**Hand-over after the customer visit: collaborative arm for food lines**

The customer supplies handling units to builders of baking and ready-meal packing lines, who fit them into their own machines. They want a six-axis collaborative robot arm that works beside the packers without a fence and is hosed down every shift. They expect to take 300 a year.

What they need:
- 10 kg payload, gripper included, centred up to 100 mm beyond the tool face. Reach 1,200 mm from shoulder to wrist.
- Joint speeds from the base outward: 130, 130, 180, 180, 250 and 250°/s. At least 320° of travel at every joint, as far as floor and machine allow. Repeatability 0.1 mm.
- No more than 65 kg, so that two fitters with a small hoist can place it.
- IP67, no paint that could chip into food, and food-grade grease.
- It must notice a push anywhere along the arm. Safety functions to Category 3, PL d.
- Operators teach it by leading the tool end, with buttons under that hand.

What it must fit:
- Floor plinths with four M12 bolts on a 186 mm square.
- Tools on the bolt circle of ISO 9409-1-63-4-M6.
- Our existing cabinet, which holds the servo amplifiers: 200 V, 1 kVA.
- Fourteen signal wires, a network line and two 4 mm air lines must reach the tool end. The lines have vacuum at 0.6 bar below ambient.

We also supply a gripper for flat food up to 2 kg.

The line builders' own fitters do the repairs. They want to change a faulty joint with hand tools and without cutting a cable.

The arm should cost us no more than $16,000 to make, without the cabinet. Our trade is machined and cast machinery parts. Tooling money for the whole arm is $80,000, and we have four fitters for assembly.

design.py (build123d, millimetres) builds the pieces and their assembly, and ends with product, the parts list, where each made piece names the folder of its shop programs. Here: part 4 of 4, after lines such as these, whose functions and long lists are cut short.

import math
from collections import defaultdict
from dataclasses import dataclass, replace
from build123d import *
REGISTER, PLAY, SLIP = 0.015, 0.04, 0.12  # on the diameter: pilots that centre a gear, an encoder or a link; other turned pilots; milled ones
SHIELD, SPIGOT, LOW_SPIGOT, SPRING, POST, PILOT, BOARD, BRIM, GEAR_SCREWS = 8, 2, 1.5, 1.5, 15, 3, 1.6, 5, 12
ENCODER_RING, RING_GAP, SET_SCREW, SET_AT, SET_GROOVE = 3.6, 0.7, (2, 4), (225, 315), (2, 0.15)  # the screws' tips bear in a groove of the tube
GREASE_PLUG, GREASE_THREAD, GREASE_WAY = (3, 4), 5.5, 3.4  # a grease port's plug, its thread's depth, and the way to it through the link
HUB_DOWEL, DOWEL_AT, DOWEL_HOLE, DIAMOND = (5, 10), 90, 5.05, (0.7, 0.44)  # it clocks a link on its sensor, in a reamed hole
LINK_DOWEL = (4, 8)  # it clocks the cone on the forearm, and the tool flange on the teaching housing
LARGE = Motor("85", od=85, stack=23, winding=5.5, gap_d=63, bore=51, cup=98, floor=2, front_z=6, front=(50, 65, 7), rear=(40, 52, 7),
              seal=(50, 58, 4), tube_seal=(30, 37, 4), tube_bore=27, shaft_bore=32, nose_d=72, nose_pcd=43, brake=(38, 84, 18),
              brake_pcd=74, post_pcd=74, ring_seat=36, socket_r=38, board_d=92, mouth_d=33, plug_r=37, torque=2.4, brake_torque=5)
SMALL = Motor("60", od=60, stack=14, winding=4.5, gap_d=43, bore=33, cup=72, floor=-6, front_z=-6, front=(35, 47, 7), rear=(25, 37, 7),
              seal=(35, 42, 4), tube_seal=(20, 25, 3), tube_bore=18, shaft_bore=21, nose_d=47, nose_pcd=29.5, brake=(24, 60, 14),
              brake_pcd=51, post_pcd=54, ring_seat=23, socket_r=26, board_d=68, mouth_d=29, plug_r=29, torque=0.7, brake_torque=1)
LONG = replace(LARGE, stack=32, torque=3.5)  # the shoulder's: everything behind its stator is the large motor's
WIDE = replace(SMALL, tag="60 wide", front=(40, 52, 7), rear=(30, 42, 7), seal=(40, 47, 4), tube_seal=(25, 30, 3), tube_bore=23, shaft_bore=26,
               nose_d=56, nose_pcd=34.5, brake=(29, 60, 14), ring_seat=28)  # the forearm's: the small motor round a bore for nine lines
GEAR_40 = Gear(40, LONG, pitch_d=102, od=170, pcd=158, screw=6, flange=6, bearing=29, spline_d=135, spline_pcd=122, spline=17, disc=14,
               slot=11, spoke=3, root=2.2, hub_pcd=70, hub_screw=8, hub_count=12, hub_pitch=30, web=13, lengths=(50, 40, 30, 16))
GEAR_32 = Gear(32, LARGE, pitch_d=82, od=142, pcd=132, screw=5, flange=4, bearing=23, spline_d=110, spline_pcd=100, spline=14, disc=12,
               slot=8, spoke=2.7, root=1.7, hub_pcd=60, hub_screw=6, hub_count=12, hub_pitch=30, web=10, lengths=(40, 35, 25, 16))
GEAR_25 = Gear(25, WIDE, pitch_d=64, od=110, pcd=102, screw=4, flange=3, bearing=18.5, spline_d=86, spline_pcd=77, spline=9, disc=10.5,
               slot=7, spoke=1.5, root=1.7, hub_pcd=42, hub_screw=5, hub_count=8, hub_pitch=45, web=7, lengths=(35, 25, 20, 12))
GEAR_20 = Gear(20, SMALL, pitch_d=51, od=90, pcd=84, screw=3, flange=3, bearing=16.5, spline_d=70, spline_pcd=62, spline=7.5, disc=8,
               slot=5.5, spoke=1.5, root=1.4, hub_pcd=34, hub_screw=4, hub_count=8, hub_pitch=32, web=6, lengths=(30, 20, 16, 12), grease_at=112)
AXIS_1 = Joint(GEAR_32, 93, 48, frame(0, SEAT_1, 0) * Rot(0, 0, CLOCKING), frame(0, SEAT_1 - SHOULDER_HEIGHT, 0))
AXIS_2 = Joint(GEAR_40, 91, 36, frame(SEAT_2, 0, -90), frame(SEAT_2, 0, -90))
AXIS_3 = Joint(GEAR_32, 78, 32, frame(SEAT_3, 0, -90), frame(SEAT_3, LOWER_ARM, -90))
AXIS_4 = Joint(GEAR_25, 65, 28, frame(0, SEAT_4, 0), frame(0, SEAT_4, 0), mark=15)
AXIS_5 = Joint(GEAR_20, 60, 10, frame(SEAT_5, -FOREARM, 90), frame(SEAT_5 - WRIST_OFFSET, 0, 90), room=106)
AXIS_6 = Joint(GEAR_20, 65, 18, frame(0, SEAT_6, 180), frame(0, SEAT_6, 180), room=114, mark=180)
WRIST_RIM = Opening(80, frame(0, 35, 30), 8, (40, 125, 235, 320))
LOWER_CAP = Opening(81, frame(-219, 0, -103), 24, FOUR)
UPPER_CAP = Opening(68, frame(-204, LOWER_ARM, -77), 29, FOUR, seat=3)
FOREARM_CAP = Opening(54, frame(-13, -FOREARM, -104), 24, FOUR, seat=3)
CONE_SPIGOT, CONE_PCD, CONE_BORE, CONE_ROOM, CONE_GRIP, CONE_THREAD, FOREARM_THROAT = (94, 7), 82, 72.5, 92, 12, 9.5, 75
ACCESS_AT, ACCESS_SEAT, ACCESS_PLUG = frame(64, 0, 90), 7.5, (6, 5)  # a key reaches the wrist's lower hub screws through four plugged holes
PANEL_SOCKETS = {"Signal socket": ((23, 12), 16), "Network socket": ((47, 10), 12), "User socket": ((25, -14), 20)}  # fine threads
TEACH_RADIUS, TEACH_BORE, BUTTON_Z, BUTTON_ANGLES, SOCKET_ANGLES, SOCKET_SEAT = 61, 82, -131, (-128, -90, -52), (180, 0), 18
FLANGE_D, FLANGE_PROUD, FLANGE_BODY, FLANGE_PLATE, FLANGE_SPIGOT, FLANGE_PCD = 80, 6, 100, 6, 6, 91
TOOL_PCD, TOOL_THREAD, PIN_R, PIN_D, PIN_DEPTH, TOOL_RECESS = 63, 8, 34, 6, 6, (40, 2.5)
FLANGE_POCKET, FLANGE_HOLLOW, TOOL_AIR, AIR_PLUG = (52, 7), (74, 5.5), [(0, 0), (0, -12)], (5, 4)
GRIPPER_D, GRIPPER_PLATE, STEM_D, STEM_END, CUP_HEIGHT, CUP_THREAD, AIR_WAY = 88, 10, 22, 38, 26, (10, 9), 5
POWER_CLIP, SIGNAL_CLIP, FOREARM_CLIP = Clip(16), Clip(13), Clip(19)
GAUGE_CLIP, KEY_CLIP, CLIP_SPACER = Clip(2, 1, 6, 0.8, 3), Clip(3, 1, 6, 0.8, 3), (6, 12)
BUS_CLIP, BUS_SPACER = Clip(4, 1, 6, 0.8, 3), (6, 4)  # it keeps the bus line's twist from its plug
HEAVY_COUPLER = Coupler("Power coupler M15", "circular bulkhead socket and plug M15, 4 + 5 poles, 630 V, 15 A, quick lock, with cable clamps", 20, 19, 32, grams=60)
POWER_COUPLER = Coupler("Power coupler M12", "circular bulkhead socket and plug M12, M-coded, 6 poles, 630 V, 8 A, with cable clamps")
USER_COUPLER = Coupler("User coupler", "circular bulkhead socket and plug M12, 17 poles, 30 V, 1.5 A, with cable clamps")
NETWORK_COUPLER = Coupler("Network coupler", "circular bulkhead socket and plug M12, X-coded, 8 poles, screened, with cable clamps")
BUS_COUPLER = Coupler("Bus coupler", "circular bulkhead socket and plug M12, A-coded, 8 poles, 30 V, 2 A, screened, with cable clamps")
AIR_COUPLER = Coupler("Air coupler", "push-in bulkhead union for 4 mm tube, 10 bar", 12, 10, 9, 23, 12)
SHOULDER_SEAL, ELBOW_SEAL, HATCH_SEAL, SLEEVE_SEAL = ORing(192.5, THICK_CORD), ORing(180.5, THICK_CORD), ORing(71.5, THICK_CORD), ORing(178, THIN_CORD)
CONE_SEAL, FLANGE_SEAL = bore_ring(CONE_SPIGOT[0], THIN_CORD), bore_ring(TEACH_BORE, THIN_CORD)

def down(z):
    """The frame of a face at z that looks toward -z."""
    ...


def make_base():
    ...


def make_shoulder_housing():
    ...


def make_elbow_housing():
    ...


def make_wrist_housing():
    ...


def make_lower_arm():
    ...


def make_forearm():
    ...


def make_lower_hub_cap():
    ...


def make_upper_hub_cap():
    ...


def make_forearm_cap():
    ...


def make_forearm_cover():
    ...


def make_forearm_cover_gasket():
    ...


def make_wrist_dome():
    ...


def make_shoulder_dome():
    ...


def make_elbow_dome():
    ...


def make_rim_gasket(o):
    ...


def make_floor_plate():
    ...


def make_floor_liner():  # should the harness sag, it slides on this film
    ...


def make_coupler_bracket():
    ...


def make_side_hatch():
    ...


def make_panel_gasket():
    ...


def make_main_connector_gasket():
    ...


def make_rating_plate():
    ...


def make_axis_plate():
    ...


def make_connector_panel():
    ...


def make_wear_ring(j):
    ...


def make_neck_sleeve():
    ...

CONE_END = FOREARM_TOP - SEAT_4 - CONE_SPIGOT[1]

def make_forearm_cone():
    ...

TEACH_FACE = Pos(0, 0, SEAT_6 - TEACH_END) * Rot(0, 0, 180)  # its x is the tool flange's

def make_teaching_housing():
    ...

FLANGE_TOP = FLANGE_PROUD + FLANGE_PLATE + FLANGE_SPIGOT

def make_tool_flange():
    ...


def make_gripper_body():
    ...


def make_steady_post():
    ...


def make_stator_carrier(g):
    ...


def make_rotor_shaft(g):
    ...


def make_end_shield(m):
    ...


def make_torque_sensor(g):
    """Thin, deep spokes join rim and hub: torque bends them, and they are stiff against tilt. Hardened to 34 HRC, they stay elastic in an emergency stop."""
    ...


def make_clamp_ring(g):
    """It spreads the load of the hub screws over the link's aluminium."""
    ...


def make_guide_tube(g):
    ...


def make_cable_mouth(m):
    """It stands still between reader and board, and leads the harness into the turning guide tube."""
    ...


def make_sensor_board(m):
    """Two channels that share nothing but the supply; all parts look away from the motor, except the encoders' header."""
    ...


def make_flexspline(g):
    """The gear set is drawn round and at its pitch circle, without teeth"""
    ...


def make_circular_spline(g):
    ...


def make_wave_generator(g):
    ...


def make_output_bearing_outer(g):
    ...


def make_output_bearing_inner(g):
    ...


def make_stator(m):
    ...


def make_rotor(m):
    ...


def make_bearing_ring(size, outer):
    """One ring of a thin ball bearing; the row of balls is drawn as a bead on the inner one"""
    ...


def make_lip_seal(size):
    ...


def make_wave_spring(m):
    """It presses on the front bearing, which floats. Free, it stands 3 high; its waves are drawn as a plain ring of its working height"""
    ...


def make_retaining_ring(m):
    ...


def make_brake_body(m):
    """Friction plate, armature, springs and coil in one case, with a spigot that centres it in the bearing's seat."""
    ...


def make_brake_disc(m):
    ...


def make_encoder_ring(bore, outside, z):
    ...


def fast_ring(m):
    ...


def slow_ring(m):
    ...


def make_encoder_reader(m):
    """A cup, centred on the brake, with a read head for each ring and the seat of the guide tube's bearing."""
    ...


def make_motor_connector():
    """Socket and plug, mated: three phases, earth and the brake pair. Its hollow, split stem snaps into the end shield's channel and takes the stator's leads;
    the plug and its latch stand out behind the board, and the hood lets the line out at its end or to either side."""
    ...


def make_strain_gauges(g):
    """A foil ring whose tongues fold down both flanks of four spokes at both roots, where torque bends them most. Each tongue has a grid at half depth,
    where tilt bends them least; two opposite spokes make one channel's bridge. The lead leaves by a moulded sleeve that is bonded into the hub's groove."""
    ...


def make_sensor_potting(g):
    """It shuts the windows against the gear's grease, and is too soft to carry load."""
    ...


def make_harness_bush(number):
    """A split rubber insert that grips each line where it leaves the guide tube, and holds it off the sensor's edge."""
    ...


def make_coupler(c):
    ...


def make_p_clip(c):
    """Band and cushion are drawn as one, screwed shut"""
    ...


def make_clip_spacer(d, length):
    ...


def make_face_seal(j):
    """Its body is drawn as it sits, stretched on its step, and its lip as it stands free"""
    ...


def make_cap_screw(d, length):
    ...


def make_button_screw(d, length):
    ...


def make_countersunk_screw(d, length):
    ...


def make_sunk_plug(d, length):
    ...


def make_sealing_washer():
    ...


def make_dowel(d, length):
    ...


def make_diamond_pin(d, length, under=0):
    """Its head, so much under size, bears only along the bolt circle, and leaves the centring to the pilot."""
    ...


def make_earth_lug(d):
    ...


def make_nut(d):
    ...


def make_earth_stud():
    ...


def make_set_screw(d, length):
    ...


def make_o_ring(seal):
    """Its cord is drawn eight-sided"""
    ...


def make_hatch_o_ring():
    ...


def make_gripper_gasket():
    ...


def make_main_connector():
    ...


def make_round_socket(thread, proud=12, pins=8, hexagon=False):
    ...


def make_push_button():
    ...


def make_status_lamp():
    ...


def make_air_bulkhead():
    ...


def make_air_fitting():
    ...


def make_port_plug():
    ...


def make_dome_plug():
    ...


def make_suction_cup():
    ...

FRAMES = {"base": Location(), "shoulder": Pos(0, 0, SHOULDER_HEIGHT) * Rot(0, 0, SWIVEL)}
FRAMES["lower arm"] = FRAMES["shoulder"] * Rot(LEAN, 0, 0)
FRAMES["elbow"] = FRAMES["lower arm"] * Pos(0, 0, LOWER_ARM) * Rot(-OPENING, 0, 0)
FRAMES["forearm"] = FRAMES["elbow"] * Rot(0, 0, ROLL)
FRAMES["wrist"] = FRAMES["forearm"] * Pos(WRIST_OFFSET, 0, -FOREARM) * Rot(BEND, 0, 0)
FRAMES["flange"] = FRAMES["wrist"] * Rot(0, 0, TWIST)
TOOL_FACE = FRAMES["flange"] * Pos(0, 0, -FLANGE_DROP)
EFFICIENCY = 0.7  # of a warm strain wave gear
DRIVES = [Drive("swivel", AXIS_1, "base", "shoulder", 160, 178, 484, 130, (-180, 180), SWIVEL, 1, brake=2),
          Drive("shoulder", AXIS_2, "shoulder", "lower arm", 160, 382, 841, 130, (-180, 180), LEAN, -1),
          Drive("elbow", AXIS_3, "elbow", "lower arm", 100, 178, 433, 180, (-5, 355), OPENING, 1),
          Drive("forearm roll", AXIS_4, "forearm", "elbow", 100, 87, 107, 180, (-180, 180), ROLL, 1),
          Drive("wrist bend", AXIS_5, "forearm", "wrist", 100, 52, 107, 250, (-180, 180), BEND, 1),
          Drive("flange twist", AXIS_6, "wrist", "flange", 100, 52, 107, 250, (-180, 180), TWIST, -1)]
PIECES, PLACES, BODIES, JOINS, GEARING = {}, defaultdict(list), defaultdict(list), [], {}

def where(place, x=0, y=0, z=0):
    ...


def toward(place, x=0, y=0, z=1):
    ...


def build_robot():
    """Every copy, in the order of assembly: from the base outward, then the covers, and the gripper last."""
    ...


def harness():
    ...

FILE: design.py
def hub_tolerances():
    """The pilot of each hub is ground to h6 on the sensor, and bored to H7 in the link. The lower arm's seats are faced in one clamping, which sets axis 3 parallel to axis 2."""
    pieces = {}
    for d, link in zip(DRIVES, ("Shoulder housing", "Lower arm", "Lower arm", "Elbow housing", "Wrist housing", "Teaching housing")):
        g, in_piece = d.joint.gear, Location() if d.joint is AXIS_6 else d.joint.in_link
        for name, at, pilot, size in ((f"Torque sensor {g.size}", Location(), g.hub - REGISTER, "h6"), (link, in_piece, g.hub, "H7")):
            feature, seat = {"at": where(at, x=pilot / 2, z=g.out_z - PILOT / 2), "size": size}, where(at, x=g.hub / 2 - 1.5, z=g.out_z)
            entry = pieces.setdefault(name, {"general": "ISO 2768-mK", "datums": [seat, feature["at"]], "features": []})
            if name == link and d.joint is AXIS_3:
                entry["features"] += [feature | {"position": 0.1}, {"at": seat, "place": 0.05}]
            elif feature not in entry["features"]:
                entry["features"].append(feature)
    return pieces


def spigot_tolerances():
    """The cone and the tool flange are centred like the hubs, so that their dowels only clock them."""
    cone, flange = Pos(0, 0, CONE_END), Pos(0, 0, FLANGE_PROUD + FLANGE_PLATE)
    sides = [("Forearm cone", cone, CONE_SPIGOT[0] - REGISTER, "h6", -2), ("Forearm", AXIS_4.in_housing * cone, CONE_SPIGOT[0], "H7", -2),
             ("Tool flange", flange, TEACH_BORE - REGISTER, "h6", 2), ("Teaching housing", TEACH_FACE * down(0), TEACH_BORE, "H7", 2)]
    return {name: {"general": "ISO 2768-mK", "datums": [where(face, y=d / 2 + seat), where(face, y=d / 2, z=1.5)], "features": [{"at": where(face, y=d / 2, z=1.5), "size": size}]}
            for name, face, d, size, seat in sides}


def hinge(name, on, moves, d, **more):
    return {"name": name, "type": "hinge", "on": on, "moves": moves, "at": where(d.at), "axis": toward(d.at, z=d.sense), **more}


def copies(name, shape):
    return [place * shape for place in PLACES[name]]


if __name__ == "__main__":
    order = build_robot()
    assembly = Compound(children=[
        *copies("Base", make_base()),  # Base
        *copies("Neck sleeve", make_neck_sleeve()),  # Neck sleeve
        *copies("Shoulder housing", make_shoulder_housing()),  # Shoulder housing
        *copies("Lower arm", make_lower_arm()),  # Lower arm
        *copies("Elbow housing", make_elbow_housing()),  # Elbow housing
        *copies("Forearm cone", make_forearm_cone()),  # Forearm cone
        *copies("Forearm", make_forearm()),  # Forearm
        *copies("Wrist housing", make_wrist_housing()),  # Wrist housing
        *copies("Teaching housing", make_teaching_housing()),  # Teaching housing
        *copies("Tool flange", make_tool_flange()),  # Tool flange
        *copies("Shoulder dome", make_shoulder_dome()),  # Shoulder dome
        *copies("Elbow dome", make_elbow_dome()),  # Elbow dome
        *copies("Wrist dome", make_wrist_dome()),  # Wrist dome
        *copies("Lower hub cap", make_lower_hub_cap()),  # Lower hub cap
        *copies("Upper hub cap", make_upper_hub_cap()),  # Upper hub cap
        *copies("Forearm cap", make_forearm_cap()),  # Forearm cap
        *copies("Forearm cover", make_forearm_cover()),  # Forearm cover
        *copies("Forearm cover gasket", make_forearm_cover_gasket()),  # Forearm cover gasket
        *copies("Connector panel", make_connector_panel()),  # Connector panel
        *copies("Side hatch", make_side_hatch()),  # Side hatch
        *copies("Floor plate", make_floor_plate()),  # Floor plate
        *copies("Floor liner", make_floor_liner()),  # Floor liner
        *copies("Rating plate", make_rating_plate()),  # Rating plate
        *copies("Axis plate", make_axis_plate()),  # Axis plate
        *copies("Wrist dome gasket", make_rim_gasket(WRIST_RIM)),  # Wrist dome gasket
        *copies("Lower hub cap gasket", make_rim_gasket(LOWER_CAP)),  # Lower hub cap gasket
        *copies("Upper hub cap gasket", make_rim_gasket(UPPER_CAP)),  # Upper hub cap gasket
        *copies("Forearm cap gasket", make_rim_gasket(FOREARM_CAP)),  # Forearm cap gasket
        *copies("Connector panel gasket", make_panel_gasket()),  # Connector panel gasket
        *copies("Main connector gasket", make_main_connector_gasket()),  # Main connector gasket
        *copies("Wear ring 186", make_wear_ring(AXIS_1)),  # Wear ring 186
        *copies("Wear ring 182", make_wear_ring(AXIS_2)),  # Wear ring 182
        *copies("Wear ring 156", make_wear_ring(AXIS_3)),  # Wear ring 156
        *copies("Wear ring 130", make_wear_ring(AXIS_4)),  # Wear ring 130
        *copies("Wear ring 120", make_wear_ring(AXIS_5)),  # Wear ring 120
        *copies("Face seal 186", make_face_seal(AXIS_1)),  # Face seal 186
        *copies("Face seal 182", make_face_seal(AXIS_2)),  # Face seal 182
        *copies("Face seal 156", make_face_seal(AXIS_3)),  # Face seal 156
        *copies("Face seal 130", make_face_seal(AXIS_4)),  # Face seal 130
        *copies("Face seal 120", make_face_seal(AXIS_5)),  # Face seal 120
        *copies("Stator carrier 40", make_stator_carrier(GEAR_40)),  # Stator carrier 40
        *copies("Rotor shaft 40", make_rotor_shaft(GEAR_40)),  # Rotor shaft 40
        *copies("Torque sensor 40", make_torque_sensor(GEAR_40)),  # Torque sensor 40
        *copies("Guide tube 40", make_guide_tube(GEAR_40)),  # Guide tube 40
        *copies("Clamp ring 40", make_clamp_ring(GEAR_40)),  # Clamp ring 40
        *copies("Strain gauges 40", make_strain_gauges(GEAR_40)),  # Strain gauges 40
        *copies("Sensor potting 40", make_sensor_potting(GEAR_40)),  # Sensor potting 40
        *copies("Output bearing 40 outer ring", make_output_bearing_outer(GEAR_40)),  # Output bearing 40 outer ring
        *copies("Output bearing 40 inner ring", make_output_bearing_inner(GEAR_40)),  # Output bearing 40 inner ring
        *copies("Stator carrier 32", make_stator_carrier(GEAR_32)),  # Stator carrier 32
        *copies("Rotor shaft 32", make_rotor_shaft(GEAR_32)),  # Rotor shaft 32
        *copies("Torque sensor 32", make_torque_sensor(GEAR_32)),  # Torque sensor 32
        *copies("Guide tube 32", make_guide_tube(GEAR_32)),  # Guide tube 32
        *copies("Clamp ring 32", make_clamp_ring(GEAR_32)),  # Clamp ring 32
        *copies("Strain gauges 32", make_strain_gauges(GEAR_32)),  # Strain gauges 32
        *copies("Sensor potting 32", make_sensor_potting(GEAR_32)),  # Sensor potting 32
        *copies("Output bearing 32 outer ring", make_output_bearing_outer(GEAR_32)),  # Output bearing 32 outer ring
        *copies("Output bearing 32 inner ring", make_output_bearing_inner(GEAR_32)),  # Output bearing 32 inner ring
        *copies("Stator carrier 25", make_stator_carrier(GEAR_25)),  # Stator carrier 25
        *copies("Rotor shaft 25", make_rotor_shaft(GEAR_25)),  # Rotor shaft 25
        *copies("Torque sensor 25", make_torque_sensor(GEAR_25)),  # Torque sensor 25
        *copies("Guide tube 25", make_guide_tube(GEAR_25)),  # Guide tube 25
        *copies("Clamp ring 25", make_clamp_ring(GEAR_25)),  # Clamp ring 25
        *copies("Strain gauges 25", make_strain_gauges(GEAR_25)),  # Strain gauges 25
        *copies("Sensor potting 25", make_sensor_potting(GEAR_25)),  # Sensor potting 25
        *copies("Output bearing 25 outer ring", make_output_bearing_outer(GEAR_25)),  # Output bearing 25 outer ring
        *copies("Output bearing 25 inner ring", make_output_bearing_inner(GEAR_25)),  # Output bearing 25 inner ring
        *copies("Stator carrier 20", make_stator_carrier(GEAR_20)),  # Stator carrier 20
        *copies("Rotor shaft 20", make_rotor_shaft(GEAR_20)),  # Rotor shaft 20
        *copies("Torque sensor 20", make_torque_sensor(GEAR_20)),  # Torque sensor 20
        *copies("Guide tube 20", make_guide_tube(GEAR_20)),  # Guide tube 20
        *copies("Clamp ring 20", make_clamp_ring(GEAR_20)),  # Clamp ring 20
        *copies("Strain gauges 20", make_strain_gauges(GEAR_20)),  # Strain gauges 20
        *copies("Sensor potting 20", make_sensor_potting(GEAR_20)),  # Sensor potting 20
        *copies("Output bearing 20 outer ring", make_output_bearing_outer(GEAR_20)),  # Output bearing 20 outer ring
        *copies("Output bearing 20 inner ring", make_output_bearing_inner(GEAR_20)),  # Output bearing 20 inner ring
        *copies("Flexspline 40 i160", make_flexspline(GEAR_40)),  # Flexspline 40 i160
        *copies("Circular spline 40 i160", make_circular_spline(GEAR_40)),  # Circular spline 40 i160
        *copies("Wave generator 40 i160", make_wave_generator(GEAR_40)),  # Wave generator 40 i160
        *copies("Flexspline 32 i160", make_flexspline(GEAR_32)),  # Flexspline 32 i160
        *copies("Circular spline 32 i160", make_circular_spline(GEAR_32)),  # Circular spline 32 i160
        *copies("Wave generator 32 i160", make_wave_generator(GEAR_32)),  # Wave generator 32 i160
        *copies("Flexspline 32 i100", make_flexspline(GEAR_32)),  # Flexspline 32 i100
        *copies("Circular spline 32 i100", make_circular_spline(GEAR_32)),  # Circular spline 32 i100
        *copies("Wave generator 32 i100", make_wave_generator(GEAR_32)),  # Wave generator 32 i100
        *copies("Flexspline 25 i100", make_flexspline(GEAR_25)),  # Flexspline 25 i100
        *copies("Circular spline 25 i100", make_circular_spline(GEAR_25)),  # Circular spline 25 i100
        *copies("Wave generator 25 i100", make_wave_generator(GEAR_25)),  # Wave generator 25 i100
        *copies("Flexspline 20 i100", make_flexspline(GEAR_20)),  # Flexspline 20 i100
        *copies("Circular spline 20 i100", make_circular_spline(GEAR_20)),  # Circular spline 20 i100
        *copies("Wave generator 20 i100", make_wave_generator(GEAR_20)),  # Wave generator 20 i100
        *copies("Motor stator 85x32", make_stator(LONG)),  # Motor stator 85x32
        *copies("Motor rotor 85x32", make_rotor(LONG)),  # Motor rotor 85x32
        *copies("Motor stator 85x23", make_stator(LARGE)),  # Motor stator 85x23
        *copies("Motor rotor 85x23", make_rotor(LARGE)),  # Motor rotor 85x23
        *copies("Motor stator 60x14", make_stator(SMALL)),  # Motor stator 60x14
        *copies("Motor rotor 60x14", make_rotor(SMALL)),  # Motor rotor 60x14
        *copies("End shield 85", make_end_shield(LARGE)),  # End shield 85
        *copies("Brake body 85", make_brake_body(LARGE)),  # Brake body 85
        *copies("Brake disc 85", make_brake_disc(LARGE)),  # Brake disc 85
        *copies("Brake body 85 light", make_brake_body(LARGE)),  # Brake body 85 light
        *copies("Brake disc 85 light", make_brake_disc(LARGE)),  # Brake disc 85 light
        *copies("Motor encoder ring 85", make_encoder_ring(*fast_ring(LARGE))),  # Motor encoder ring 85
        *copies("Output encoder ring 85", make_encoder_ring(*slow_ring(LARGE))),  # Output encoder ring 85
        *copies("Encoder reader 85", make_encoder_reader(LARGE)),  # Encoder reader 85
        *copies("Cable mouth 27", make_cable_mouth(LARGE)),  # Cable mouth 27
        *copies("Wave spring 65", make_wave_spring(LARGE)),  # Wave spring 65
        *copies("Retaining ring 40", make_retaining_ring(LARGE)),  # Retaining ring 40
        *copies("Input bearing 50 outer ring", make_bearing_ring(LARGE.front, True)),  # Input bearing 50 outer ring
        *copies("Input bearing 50 inner ring", make_bearing_ring(LARGE.front, False)),  # Input bearing 50 inner ring
        *copies("Input bearing 40 outer ring", make_bearing_ring(LARGE.rear, True)),  # Input bearing 40 outer ring
        *copies("Input bearing 40 inner ring", make_bearing_ring(LARGE.rear, False)),  # Input bearing 40 inner ring
        *copies("Tail bearing 30 outer ring", make_bearing_ring(LARGE.tail, True)),  # Tail bearing 30 outer ring
        *copies("Tail bearing 30 inner ring", make_bearing_ring(LARGE.tail, False)),  # Tail bearing 30 inner ring
        *copies("Grease seal 50", make_lip_seal(LARGE.seal)),  # Grease seal 50
        *copies("Grease seal 30", make_lip_seal(LARGE.tube_seal)),  # Grease seal 30
        *copies("End shield 60 wide", make_end_shield(WIDE)),  # End shield 60 wide
        *copies("Brake body 60 wide", make_brake_body(WIDE)),  # Brake body 60 wide
        *copies("Brake disc 60 wide", make_brake_disc(WIDE)),  # Brake disc 60 wide
        *copies("Motor encoder ring 60 wide", make_encoder_ring(*fast_ring(WIDE))),  # Motor encoder ring 60 wide
        *copies("Output encoder ring 60 wide", make_encoder_ring(*slow_ring(WIDE))),  # Output encoder ring 60 wide
        *copies("Encoder reader 60 wide", make_encoder_reader(WIDE)),  # Encoder reader 60 wide
        *copies("Cable mouth 23", make_cable_mouth(WIDE)),  # Cable mouth 23
        *copies("Wave spring 52", make_wave_spring(WIDE)),  # Wave spring 52
        *copies("Retaining ring 30", make_retaining_ring(WIDE)),  # Retaining ring 30
        *copies("Input bearing 30 outer ring", make_bearing_ring(WIDE.rear, True)),  # Input bearing 30 outer ring
        *copies("Input bearing 30 inner ring", make_bearing_ring(WIDE.rear, False)),  # Input bearing 30 inner ring
        *copies("Tail bearing 25 outer ring", make_bearing_ring(WIDE.tail, True)),  # Tail bearing 25 outer ring
        *copies("Tail bearing 25 inner ring", make_bearing_ring(WIDE.tail, False)),  # Tail bearing 25 inner ring
        *copies("Grease seal 40", make_lip_seal(WIDE.seal)),  # Grease seal 40
        *copies("Grease seal 25", make_lip_seal(WIDE.tube_seal)),  # Grease seal 25
        *copies("End shield 60", make_end_shield(SMALL)),  # End shield 60
        *copies("Brake body 60", make_brake_body(SMALL)),  # Brake body 60
        *copies("Brake disc 60", make_brake_disc(SMALL)),  # Brake disc 60
        *copies("Motor encoder ring 60", make_encoder_ring(*fast_ring(SMALL))),  # Motor encoder ring 60
        *copies("Output encoder ring 60", make_encoder_ring(*slow_ring(SMALL))),  # Output encoder ring 60
        *copies("Encoder reader 60", make_encoder_reader(SMALL)),  # Encoder reader 60
        *copies("Cable mouth 18", make_cable_mouth(SMALL)),  # Cable mouth 18
        *copies("Wave spring 47", make_wave_spring(SMALL)),  # Wave spring 47
        *copies("Retaining ring 25", make_retaining_ring(SMALL)),  # Retaining ring 25
        *copies("Input bearing 35 outer ring", make_bearing_ring(SMALL.front, True)),  # Input bearing 35 outer ring
        *copies("Input bearing 35 inner ring", make_bearing_ring(SMALL.front, False)),  # Input bearing 35 inner ring
        *copies("Input bearing 25 outer ring", make_bearing_ring(SMALL.rear, True)),  # Input bearing 25 outer ring
        *copies("Input bearing 25 inner ring", make_bearing_ring(SMALL.rear, False)),  # Input bearing 25 inner ring
        *copies("Tail bearing 20 outer ring", make_bearing_ring(SMALL.tail, True)),  # Tail bearing 20 outer ring
        *copies("Tail bearing 20 inner ring", make_bearing_ring(SMALL.tail, False)),  # Tail bearing 20 inner ring
        *copies("Grease seal 35", make_lip_seal(SMALL.seal)),  # Grease seal 35
        *copies("Grease seal 20", make_lip_seal(SMALL.tube_seal)),  # Grease seal 20
        *copies("Sensor board 92", make_sensor_board(LARGE)),  # Sensor board 92
        *copies("Sensor board 68", make_sensor_board(SMALL)),  # Sensor board 68
        *copies("Harness bush 48x11", make_harness_bush(1)),  # Harness bush 48x11
        *copies("Harness bush 54x10", make_harness_bush(2)),  # Harness bush 54x10
        *copies("Harness bush 48x10", make_harness_bush(3)),  # Harness bush 48x10
        *copies("Harness bush 32x9", make_harness_bush(4)),  # Harness bush 32x9
        *copies("Harness bush 26x7", make_harness_bush(5)),  # Harness bush 26x7
        *copies("Harness bush 26x6", make_harness_bush(6)),  # Harness bush 26x6
        *copies("Coupler bracket", make_coupler_bracket()),  # Coupler bracket
        *copies("Power coupler M15", make_coupler(HEAVY_COUPLER)),  # Power coupler M15
        *copies("Power coupler M12", make_coupler(POWER_COUPLER)),  # Power coupler M12
        *copies("User coupler", make_coupler(USER_COUPLER)),  # User coupler
        *copies("Network coupler", make_coupler(NETWORK_COUPLER)),  # Network coupler
        *copies("Bus coupler", make_coupler(BUS_COUPLER)),  # Bus coupler
        *copies("Air coupler", make_coupler(AIR_COUPLER)),  # Air coupler
        *copies("Lock nut M20", make_nut(20)),  # Lock nut M20
        *copies("Lock nut M16", make_nut(16)),  # Lock nut M16
        *copies("Lock nut M12", make_nut(12)),  # Lock nut M12
        *copies("P-clip 19", make_p_clip(FOREARM_CLIP)),  # P-clip 19
        *copies("P-clip 16", make_p_clip(POWER_CLIP)),  # P-clip 16
        *copies("P-clip 13", make_p_clip(SIGNAL_CLIP)),  # P-clip 13
        *copies("P-clip 4", make_p_clip(BUS_CLIP)),  # P-clip 4
        *copies("P-clip 3", make_p_clip(KEY_CLIP)),  # P-clip 3
        *copies("P-clip 2", make_p_clip(GAUGE_CLIP)),  # P-clip 2
        *copies("Clip spacer", make_clip_spacer(*CLIP_SPACER)),  # Clip spacer
        *copies("Bus clip spacer", make_clip_spacer(*BUS_SPACER)),  # Bus clip spacer
        *copies("Motor connector", make_motor_connector()),  # Motor connector
        *copies("Main connector", make_main_connector()),  # Main connector
        *copies("Push button", make_push_button()),  # Push button
        *copies("Status lamp", make_status_lamp()),  # Status lamp
        *copies("Air bulkhead", make_air_bulkhead()),  # Air bulkhead
        *copies("Air fitting", make_air_fitting()),  # Air fitting
        *copies("Port plug", make_port_plug()),  # Port plug
        *copies("Gripper body", make_gripper_body()),  # Gripper body
        *copies("Steady post", make_steady_post()),  # Steady post
        *copies("Suction cup", make_suction_cup()),  # Suction cup
        *copies("Signal socket", make_round_socket(PANEL_SOCKETS["Signal socket"][1], pins=12, hexagon=True)),  # Signal socket
        *copies("Network socket", make_round_socket(PANEL_SOCKETS["Network socket"][1])),  # Network socket
        *copies("User socket", make_round_socket(PANEL_SOCKETS["User socket"][1], pins=20)),  # User socket
        *copies("Tool socket", make_round_socket(12, 9)),  # Tool socket
        *copies("Tool network socket", make_round_socket(12, 7)),  # Tool network socket
        *copies("O-ring 190", make_o_ring(SHOULDER_SEAL)),  # O-ring 190
        *copies("O-ring 178", make_o_ring(ELBOW_SEAL)),  # O-ring 178
        *copies("O-ring 69", make_hatch_o_ring()),  # O-ring 69
        *copies("O-ring 176", make_o_ring(SLEEVE_SEAL)),  # O-ring 176
        *copies("O-ring 91", make_o_ring(CONE_SEAL)),  # O-ring 91
        *copies("O-ring 79", make_o_ring(FLANGE_SEAL)),  # O-ring 79
        *copies("O-ring 139", make_o_ring(GEAR_40.brim_ring)),  # O-ring 139
        *copies("O-ring 114", make_o_ring(GEAR_32.brim_ring)),  # O-ring 114
        *copies("O-ring 110", make_o_ring(GEAR_40.spline_ring)),  # O-ring 110
        *copies("O-ring 90", make_o_ring(GEAR_32.spline_ring)),  # O-ring 90
        *copies("O-ring 74", make_o_ring(GEAR_20.brim_ring)),  # O-ring 74
        *copies("O-ring 68", make_o_ring(GEAR_25.spline_ring)),  # O-ring 68
        *copies("O-ring 55", make_o_ring(GEAR_20.spline_ring)),  # O-ring 55
        *copies("O-ring 35", make_o_ring(GEAR_32.nose_ring)),  # O-ring 35
        *copies("O-ring 28", make_o_ring(GEAR_25.nose_ring)),  # O-ring 28
        *copies("O-ring 23", make_o_ring(GEAR_20.nose_ring)),  # O-ring 23
        *copies("O-ring 30", make_o_ring(GEAR_32.tube_ring)),  # O-ring 30
        *copies("O-ring 25", make_o_ring(GEAR_25.tube_ring)),  # O-ring 25
        *copies("O-ring 20", make_o_ring(GEAR_20.tube_ring)),  # O-ring 20
        *copies("Port seal", make_gripper_gasket()),  # Port seal
        *copies("Dowel pin", make_dowel(PIN_D, 10)),  # Dowel pin
        *copies("Hub dowel", make_diamond_pin(*HUB_DOWEL)),  # Hub dowel
        *copies("Link dowel", make_diamond_pin(*LINK_DOWEL, REGISTER)),  # Link dowel
        *copies("Earth lug M3", make_earth_lug(3)),  # Earth lug M3
        *copies("Earth lug M4", make_earth_lug(4)),  # Earth lug M4
        *copies("Earth stud", make_earth_stud()),  # Earth stud
        *copies("Nut M4, thread lock", make_nut(4)),  # Nut M4, thread lock
        *copies("Dome plug", make_dome_plug()),  # Dome plug
        *copies("Sealing washer", make_sealing_washer()),  # Sealing washer
        *copies("Set screw M2x4, thread lock", make_set_screw(*SET_SCREW)),  # Set screw M2x4, thread lock
        *copies("Sunk plug M3x4, thread seal", make_sunk_plug(*GREASE_PLUG)),  # Sunk plug M3x4, thread seal
        *copies("Sunk plug M5x4, thread seal", make_sunk_plug(*AIR_PLUG)),  # Sunk plug M5x4, thread seal
        *copies("Sunk plug M6x5, thread seal", make_sunk_plug(*ACCESS_PLUG)),  # Sunk plug M6x5, thread seal
        *copies("Cap screw M3x10, thread lock", make_cap_screw(3, 10)),  # Cap screw M3x10, thread lock
        *copies("Cap screw M3x16, thread lock", make_cap_screw(3, 16)),  # Cap screw M3x16, thread lock
        *copies("Cap screw M3x20, thread lock", make_cap_screw(3, 20)),  # Cap screw M3x20, thread lock
        *copies("Cap screw M3x25, thread lock", make_cap_screw(3, 25)),  # Cap screw M3x25, thread lock
        *copies("Cap screw M3x30, thread lock", make_cap_screw(3, 30)),  # Cap screw M3x30, thread lock
        *copies("Cap screw M3x35, thread lock", make_cap_screw(3, 35)),  # Cap screw M3x35, thread lock
        *copies("Cap screw M3x40, thread lock", make_cap_screw(3, 40)),  # Cap screw M3x40, thread lock
        *copies("Cap screw M4x12, thread lock", make_cap_screw(4, 12)),  # Cap screw M4x12, thread lock
        *copies("Cap screw M4x16, thread lock", make_cap_screw(4, 16)),  # Cap screw M4x16, thread lock
        *copies("Cap screw M4x20, thread lock", make_cap_screw(4, 20)),  # Cap screw M4x20, thread lock
        *copies("Cap screw M4x25, thread lock", make_cap_screw(4, 25)),  # Cap screw M4x25, thread lock
        *copies("Cap screw M4x35, thread lock", make_cap_screw(4, 35)),  # Cap screw M4x35, thread lock
        *copies("Cap screw M5x20, thread lock", make_cap_screw(5, 20)),  # Cap screw M5x20, thread lock
        *copies("Cap screw M5x35, thread lock", make_cap_screw(5, 35)),  # Cap screw M5x35, thread lock
        *copies("Cap screw M5x40, thread lock", make_cap_screw(5, 40)),  # Cap screw M5x40, thread lock
        *copies("Cap screw M6x25, thread lock", make_cap_screw(6, 25)),  # Cap screw M6x25, thread lock
        *copies("Cap screw M6x40, thread lock", make_cap_screw(6, 40)),  # Cap screw M6x40, thread lock
        *copies("Cap screw M6x50, thread lock", make_cap_screw(6, 50)),  # Cap screw M6x50, thread lock
        *copies("Cap screw M8x30, thread lock", make_cap_screw(8, 30)),  # Cap screw M8x30, thread lock
        *copies("Countersunk screw M3x12, thread lock", make_countersunk_screw(3, 12)),  # Countersunk screw M3x12, thread lock
        *copies("Countersunk screw M3x16, thread lock", make_countersunk_screw(3, 16)),  # Countersunk screw M3x16, thread lock
        *copies("Countersunk screw M4x12, thread lock", make_countersunk_screw(4, 12)),  # Countersunk screw M4x12, thread lock
        *copies("Stainless screw M3x6, thread lock", make_cap_screw(3, 6)),  # Stainless screw M3x6, thread lock
        *copies("Stainless screw M3x8, thread lock", make_cap_screw(3, 8)),  # Stainless screw M3x8, thread lock
        *copies("Stainless screw M4x8, thread lock", make_cap_screw(4, 8)),  # Stainless screw M4x8, thread lock
        *copies("Stainless screw M4x10, thread lock", make_cap_screw(4, 10)),  # Stainless screw M4x10, thread lock
        *copies("Stainless screw M4x12, thread lock", make_cap_screw(4, 12)),  # Stainless screw M4x12, thread lock
        *copies("Stainless screw M5x8, thread lock", make_cap_screw(5, 8)),  # Stainless screw M5x8, thread lock
        *copies("Stainless screw M6x16, thread lock", make_cap_screw(6, 16)),  # Stainless screw M6x16, thread lock
        *copies("Button screw M3x10, thread lock", make_button_screw(3, 10)),  # Button screw M3x10, thread lock
        *copies("Button screw M4x8, thread lock", make_button_screw(4, 8)),  # Button screw M4x8, thread lock
        *copies("Button screw M4x10, thread lock", make_button_screw(4, 10)),  # Button screw M4x10, thread lock
    ])

    product = {
        "name": "Six-axis collaborative robot arm for food handling",
        "yearly": 300,
        "pieces": PIECES,
        "bodies": {body: BODIES[body] for body in [*FRAMES, *(d.rotor for d in DRIVES)]},
        "joins": JOINS,
        "tolerances": hub_tolerances() | spigot_tolerances(),
        "joints": [*(hinge(d.name, *(d.housing, d.link)[::-1 if d.reversed else 1], d, range=[end - d.posed for end in d.travel]) for d in DRIVES),
                   *(hinge(d.rotor, d.housing, d.rotor, d) for d in DRIVES)],  # the controller keeps the ranges: there are no hard stops
        # With the flexspline held, the circular spline turns with the rotor, one turn in ratio + 1.
        "couples": [{"follows": d.rotor, "drive": d.name, "ratio": (d.ratio + 1) * (-1 if d.reversed else 1), "between": GEARING[d.name]["between"], "unit": True} for d in DRIVES],
        "drives": [{"joint": d.name, "by": GEARING[d.name]["by"], "rated": min(d.rated, round(d.motor.torque * d.ratio * EFFICIENCY)), "peak": d.peak,
                    "speed": d.speed, "brake": True} for d in DRIVES],
        "tools": [{"on": "Tool flange-1", "at": where(TOOL_FACE), "payload_kg": 10}],  # gripper included; the one fitted is for food up to 2 kg

        # Supply, all from the controller's cabinet (1 kVA), which holds the fuses, the six servo amplifiers, the brake outputs and the stop circuit:
        #   200 V three-phase, 4.7 A (12.2 A peak) for axes 1 to 3 and 1.2 A (2.6 A peak) for axes 4 to 6: main connector, lines motor 1 to 6, motor connectors;
        #   24 V, 0.6 A for each large brake and 0.3 A for each small one: a pair in the same lines;
        #   12 V, 0.6 A for the sensor boards and the lamp: signal socket, then the bus line from board to board; each channel of a board makes its own 3.3 V.
        # The bus line has an RS-485 pair for each channel, at 12.5 Mbit/s, ended on board 6. Channel A sends the rotor's angle and one gauge bridge,
        # channel B the link's angle and the other bridge; all six joints answer every 62.5 microseconds, and the cabinet compares the two.
        # An earth wire goes from the main connector to the base, and from there to the panel's stud and, link by link, to lower arm, forearm, wrist and teaching housing;
        # each motor line also earths its drive's end shield, and so the shoulder and elbow housings.
        # Each encoder plugs into its joint's board, and each torque sensor's lead reaches it through the guide tube; board 6 serves lamp and buttons.
        # The stop buttons of pendant and cabinet open two contactors in the 200 V and 24 V rails: the motors go dead and the brakes close.
        # User wires, network cable, vacuum and air run from the panel to the teaching housing and the flange; the harness parts at the couplers behind the lower hub cap.
        "cables": harness(),
        "order": order,  # the harness is drawn through joint by joint, and sockets, lamp and buttons are wired before their covers close
        "show": [{"light": True, "seconds": 0.3},
                 {"move": {"shoulder": -17, "elbow": 10, "wrist bend": 27}, "seconds": 1},
                 {"move": {"swivel": 70, "shoulder": -8, "elbow": 30, "forearm roll": 25, "wrist bend": 15, "flange twist": -185}, "seconds": 1.6},
                 {"move": {"shoulder": 8, "elbow": 32, "wrist bend": 0}, "seconds": 0.8},
                 {"move": {"swivel": 0, "shoulder": -17, "elbow": 10, "forearm roll": 0, "wrist bend": 27, "flange twist": 0}, "seconds": 1.6},
                 {"move": {"shoulder": 0, "elbow": 0, "wrist bend": 0}, "seconds": 0.9}],
        "stands": False,
        "mounted": ["Base-1"],
        "spec": {"grams": 58800, "volts": 200, "watts": 1000, "ip": 67, "mates": [["Tool flange-1", f"PCD {TOOL_PCD}"]],
                 "flows": [{"of": "air", "bar": 0.6, "in": where(TOOL_FACE, z=FLANGE_TOP), "out": where(TOOL_FACE, z=-STEM_END - 3), "bore": 2}]},
    }
